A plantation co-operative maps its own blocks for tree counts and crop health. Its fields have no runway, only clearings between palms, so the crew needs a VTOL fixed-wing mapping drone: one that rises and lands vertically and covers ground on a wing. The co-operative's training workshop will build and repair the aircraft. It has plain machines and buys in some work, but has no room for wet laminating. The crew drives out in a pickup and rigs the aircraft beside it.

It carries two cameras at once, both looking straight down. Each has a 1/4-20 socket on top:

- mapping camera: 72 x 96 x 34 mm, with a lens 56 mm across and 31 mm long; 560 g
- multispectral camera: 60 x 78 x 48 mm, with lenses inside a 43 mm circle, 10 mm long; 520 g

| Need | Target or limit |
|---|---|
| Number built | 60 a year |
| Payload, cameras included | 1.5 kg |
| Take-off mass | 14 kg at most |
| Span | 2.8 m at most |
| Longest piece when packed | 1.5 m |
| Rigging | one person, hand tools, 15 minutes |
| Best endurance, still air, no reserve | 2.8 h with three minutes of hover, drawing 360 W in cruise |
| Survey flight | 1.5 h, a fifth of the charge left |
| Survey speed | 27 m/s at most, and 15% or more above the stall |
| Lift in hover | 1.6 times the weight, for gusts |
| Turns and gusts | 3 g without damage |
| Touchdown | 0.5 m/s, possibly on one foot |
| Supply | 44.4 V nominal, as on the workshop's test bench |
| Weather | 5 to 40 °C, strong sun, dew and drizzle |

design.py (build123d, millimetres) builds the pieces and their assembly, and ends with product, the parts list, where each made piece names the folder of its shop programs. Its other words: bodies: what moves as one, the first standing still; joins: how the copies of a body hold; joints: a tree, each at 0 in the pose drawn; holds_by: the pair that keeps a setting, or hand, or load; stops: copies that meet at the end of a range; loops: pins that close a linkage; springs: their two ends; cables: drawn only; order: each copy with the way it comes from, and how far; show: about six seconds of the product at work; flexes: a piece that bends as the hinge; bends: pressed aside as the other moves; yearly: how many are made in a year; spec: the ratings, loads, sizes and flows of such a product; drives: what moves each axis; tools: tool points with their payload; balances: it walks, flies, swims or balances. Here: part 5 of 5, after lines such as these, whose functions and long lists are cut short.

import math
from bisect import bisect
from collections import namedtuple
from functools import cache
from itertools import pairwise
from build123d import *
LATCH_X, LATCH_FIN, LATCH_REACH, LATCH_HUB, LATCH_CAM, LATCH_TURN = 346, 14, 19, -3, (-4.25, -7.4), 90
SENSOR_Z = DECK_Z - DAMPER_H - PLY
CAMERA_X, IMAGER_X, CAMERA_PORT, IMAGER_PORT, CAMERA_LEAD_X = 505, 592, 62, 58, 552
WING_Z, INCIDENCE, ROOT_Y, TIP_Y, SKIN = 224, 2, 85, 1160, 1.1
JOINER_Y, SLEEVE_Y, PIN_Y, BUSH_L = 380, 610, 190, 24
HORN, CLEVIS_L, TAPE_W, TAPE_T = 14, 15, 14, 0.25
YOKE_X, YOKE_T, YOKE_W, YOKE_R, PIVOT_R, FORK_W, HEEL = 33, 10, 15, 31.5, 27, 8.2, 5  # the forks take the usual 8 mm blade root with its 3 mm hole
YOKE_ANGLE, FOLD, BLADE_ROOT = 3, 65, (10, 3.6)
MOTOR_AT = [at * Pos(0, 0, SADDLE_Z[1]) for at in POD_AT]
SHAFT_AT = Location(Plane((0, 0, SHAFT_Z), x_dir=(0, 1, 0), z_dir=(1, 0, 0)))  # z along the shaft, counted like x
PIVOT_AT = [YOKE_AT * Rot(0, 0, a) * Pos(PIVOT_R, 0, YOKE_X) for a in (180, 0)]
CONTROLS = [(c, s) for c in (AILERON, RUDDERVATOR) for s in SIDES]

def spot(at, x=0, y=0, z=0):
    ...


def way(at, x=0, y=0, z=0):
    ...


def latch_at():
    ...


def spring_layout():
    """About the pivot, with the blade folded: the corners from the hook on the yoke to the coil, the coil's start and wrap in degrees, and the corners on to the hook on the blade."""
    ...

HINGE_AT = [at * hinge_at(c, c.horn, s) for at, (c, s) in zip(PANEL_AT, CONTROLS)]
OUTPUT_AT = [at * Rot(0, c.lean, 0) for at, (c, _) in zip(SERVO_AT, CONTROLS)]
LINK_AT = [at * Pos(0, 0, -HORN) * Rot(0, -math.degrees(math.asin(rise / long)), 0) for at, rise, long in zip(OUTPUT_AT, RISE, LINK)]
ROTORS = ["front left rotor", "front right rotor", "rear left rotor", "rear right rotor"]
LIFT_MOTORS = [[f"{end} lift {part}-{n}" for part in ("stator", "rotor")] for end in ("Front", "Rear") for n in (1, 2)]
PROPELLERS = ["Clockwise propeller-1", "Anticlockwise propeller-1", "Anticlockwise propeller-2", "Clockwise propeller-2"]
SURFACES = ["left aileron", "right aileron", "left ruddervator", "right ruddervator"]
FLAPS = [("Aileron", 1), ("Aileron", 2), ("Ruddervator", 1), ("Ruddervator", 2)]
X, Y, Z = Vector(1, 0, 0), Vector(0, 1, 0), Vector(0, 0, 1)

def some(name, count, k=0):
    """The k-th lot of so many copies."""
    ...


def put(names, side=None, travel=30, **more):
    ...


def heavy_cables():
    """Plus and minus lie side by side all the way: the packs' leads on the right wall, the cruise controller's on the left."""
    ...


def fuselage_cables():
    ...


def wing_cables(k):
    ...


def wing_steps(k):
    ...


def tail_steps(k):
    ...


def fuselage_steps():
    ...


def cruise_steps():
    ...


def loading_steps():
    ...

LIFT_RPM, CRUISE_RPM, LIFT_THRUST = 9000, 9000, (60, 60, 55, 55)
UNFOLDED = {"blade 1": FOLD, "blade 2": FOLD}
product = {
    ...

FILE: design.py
    # The nose blades fly open as soon as their motor turns, and their springs fold them when it stops.
    "joints": [
        *[{"name": name, "type": "hinge", "on": "airframe", "moves": name, "at": spot(at), "axis": way(at, z=1)} for name, at in zip(ROTORS, MOTOR_AT)],
        {"name": "cruise propeller", "type": "hinge", "on": "airframe", "moves": "cruise propeller", "at": spot(SHAFT_AT, z=YOKE_X), "axis": -X},
        {"name": "latch", "type": "hinge", "on": "airframe", "moves": "latch", "at": spot(latch_at()), "axis": Z, "range": [0, LATCH_TURN], "holds_by": ["Latch leaf-1", "Latch cam-1"]},
        *[{"name": f"blade {n}", "type": "hinge", "on": "cruise propeller", "moves": f"blade {n}", "at": spot(at), "axis": way(at, y=1), "range": [0, FOLD], "holds_by": "load"} for n, at in enumerate(PIVOT_AT, 1)],
        *[{"name": name, "type": "hinge", "on": "airframe", "moves": name, "at": spot(at), "axis": way(at, y=1), "range": [-c.travel, c.travel], "flexes": f"{flap} hinge-{n}"}
          for name, at, (c, _), (flap, n) in zip(SURFACES, HINGE_AT, CONTROLS, FLAPS)],
        *[{"name": f"{name} servo", "type": "hinge", "on": "airframe", "moves": f"{name} servo", "at": spot(at), "axis": way(at, y=1)} for name, at in zip(SURFACES, OUTPUT_AT)],
        *[{"name": f"{name} rod", "type": "hinge", "on": f"{name} servo", "moves": f"{name} rod", "at": spot(at), "axis": way(at, y=1)} for name, at in zip(SURFACES, LINK_AT)],
    ],
    "loops": [{"between": [f"{name} rod", name], "at": spot(at, z=-HORN), "axis": way(at, y=1)} for name, at in zip(SURFACES, HINGE_AT)],
    "stops": [*[{"joint": f"blade {n}", "at": angle, "between": [f"Folding blade-{n}", "Yoke-1"]} for n in (1, 2) for angle in (0, FOLD)],
              *[{"joint": "latch", "at": angle, "between": ["Latch cam-1", "Canopy-1"]} for angle in (0, LATCH_TURN)]],
    "bends": [["Latch leaf-1", "Latch cam-1"]],
    "springs": [{"copy": f"Blade spring-{n}", "from": ["cruise propeller", spot(at, *spring_layout()[0][0])], "to": [f"blade {n}", spot(at, *spring_layout()[-1][-1])]} for n, at in enumerate(PIVOT_AT, 1)],
    # Lift motors give 0.037 N m an ampere: 27 A rated and 36.5 A peak in front, 22 and 30 A behind; hover takes 0.7 N m in front and 0.55 behind.
    # The cruise motor gives 0.042 N m an ampere: 19 A rated, 36 A peak; cruise takes 0.4 N m at 22 m/s and 0.45 at 24.
    # Each surface turns with its servo, through equal arms; the air's load at 30 m/s is 0.1 N m.
    "drives": [
        *[{"joint": name, "by": motor, "rated": rated, "peak": peak, "speed": LIFT_RPM * 6}
          for name, motor, (rated, peak) in zip(ROTORS, LIFT_MOTORS, [(1.0, 1.35)] * 2 + [(0.8, 1.1)] * 2)],
        {"joint": "cruise propeller", "by": ["Cruise stator-1", "Cruise rotor-1"], "rated": 0.8, "peak": 1.5, "speed": CRUISE_RPM * 6},
        *[{"joint": name, "by": [f"Servo-{n}", f"Servo arm-{n}"], "rated": 0.5, "peak": 0.75, "speed": 500} for n, name in enumerate(SURFACES, 1)],
    ],
    # The rated payload includes the two cameras, which weigh 1.1 kg.
    "tools": [{"on": "Sensor plate-1", "at": [(CAMERA_X + IMAGER_X) / 2, 0, SENSOR_Z], "payload_kg": 1.5}],
    # 44.4 V, 50 A in hover and under 150 A at most, as the autopilot throttles the nose motor: two packs in series through 180 A plugs and the slow 150 A fuse,
    # and by 8 AWG silicone leads to the power board's bolted terminals and shunt.
    #   Each wing's feed and the cruise motor's pass a slow 60 A fuse on the board.
    #   Cruise motor: its 115 A controller, fed by 12 AWG from an XT60 socket on the board, 36 A at most.
    #   Lift motors: a 60 A controller in each pod, fed by 12 AWG from an XT60 socket to the wing plug and by 14 AWG through a sealed connector in the boom, collar and arm, at most 36.5 A each in front and 30 A behind.
    #   Each sheds 0.5 W/K through its fins and through saddle and arm: the 16 W that it loses in hover warm it by 32 K.
    #   The controllers brake electrically and need no encoders; each throttle has a white core and a brown return of its own, back to the autopilot.
    # 8 V, 5 A from the board's first converter, by an XT30 plug: the four servos alone (4.8 A), through the autopilot's servo rail.
    # 5 V, 3 A from its second, by a six-pole plug with the readings: autopilot, and from its ports receivers, radio, compass, airspeed sensor and lamps (1.7 A).
    # 8 V, 3 A from its third, by a four-pole plug: both cameras (1.6 A). Each converter has its own fuse and current limit.
    # Radio, satellite receiver and compass have four cores each. Each camera has a screened trigger lead from the autopilot and a screened exposure lead to the satellite receiver.
    # The grey cable to each wing socket holds the pairs of two throttles, the cores of the lamp and, on the right, the airspeed sensor.
    # The arming button and the kill channel of the control receiver stop all outputs; pulling the upper battery plug, just under the canopy, isolates everything.
    "cables": heavy_cables() + fuselage_cables() + wing_cables(0) + wing_cables(1),
    # The canopy holds its ledge in shape while that is bonded in. Cables are laid before each shell or skin is closed.
    "order": [*fuselage_steps(), *cruise_steps(), *tail_steps(0), *tail_steps(1), put("Main joiner-1", Y, JOINER_Y + ROOT_Y + 30), *wing_steps(0), *wing_steps(1),
              *[put(names, way(at, z=1)) for k, at in enumerate(MOTOR_AT) for names in (PROPELLERS[k], f"Propeller plate-{k + 1}", some("Propeller screw", 2, k))], *loading_steps()],
    "show": [
        {"move": dict(zip(SURFACES, (20, -20, 25, 25))), "seconds": 0.7},
        {"move": dict(zip(SURFACES, (0, 0, 0, 0))), "seconds": 0.5},
        {"move": dict(zip(ROTORS, (-1440, 1440, 1440, -1440))), "seconds": 1.8, "steady": True},
        {"move": {**dict(zip(ROTORS, (-1800, 1800, 1800, -1800))), **UNFOLDED}, "seconds": 0.5, "steady": True},
        {"move": {**dict(zip(ROTORS, (-2160, 2160, 2160, -2160))), "cruise propeller": 720}, "seconds": 1, "steady": True},
        {"move": {**dict(zip(SURFACES, (-20, 20, -25, -25))), "cruise propeller": 1620}, "seconds": 1, "steady": True},
        {"move": {**dict(zip(SURFACES, (0, 0, 0, 0))), "cruise propeller": 2520}, "seconds": 1, "steady": True},
    ],
    # Watts and hours are the best endurance: at 22 m/s, with three minutes of hover and no reserve. A survey at 24 m/s takes 436 W, and 1.8 h leave a fifth in the packs.
    # At 9000 rpm a nose blade pulls 800 N: 570 MPa in its pivot's shoulder. The cruise drive rocks on the firewall at 315 Hz, over twice that speed.
    "spec": {"grams": 12120, "size": [None, 2500, None], "volts": 44.4, "watts": 365, "run_hours": 2.78,
             "loads": [{"on": f"Motor saddle-{n}", "newtons": LIFT_THRUST[n - 1], "way": way(at, z=1)} for n, at in enumerate(MOTOR_AT, 1)]},
}
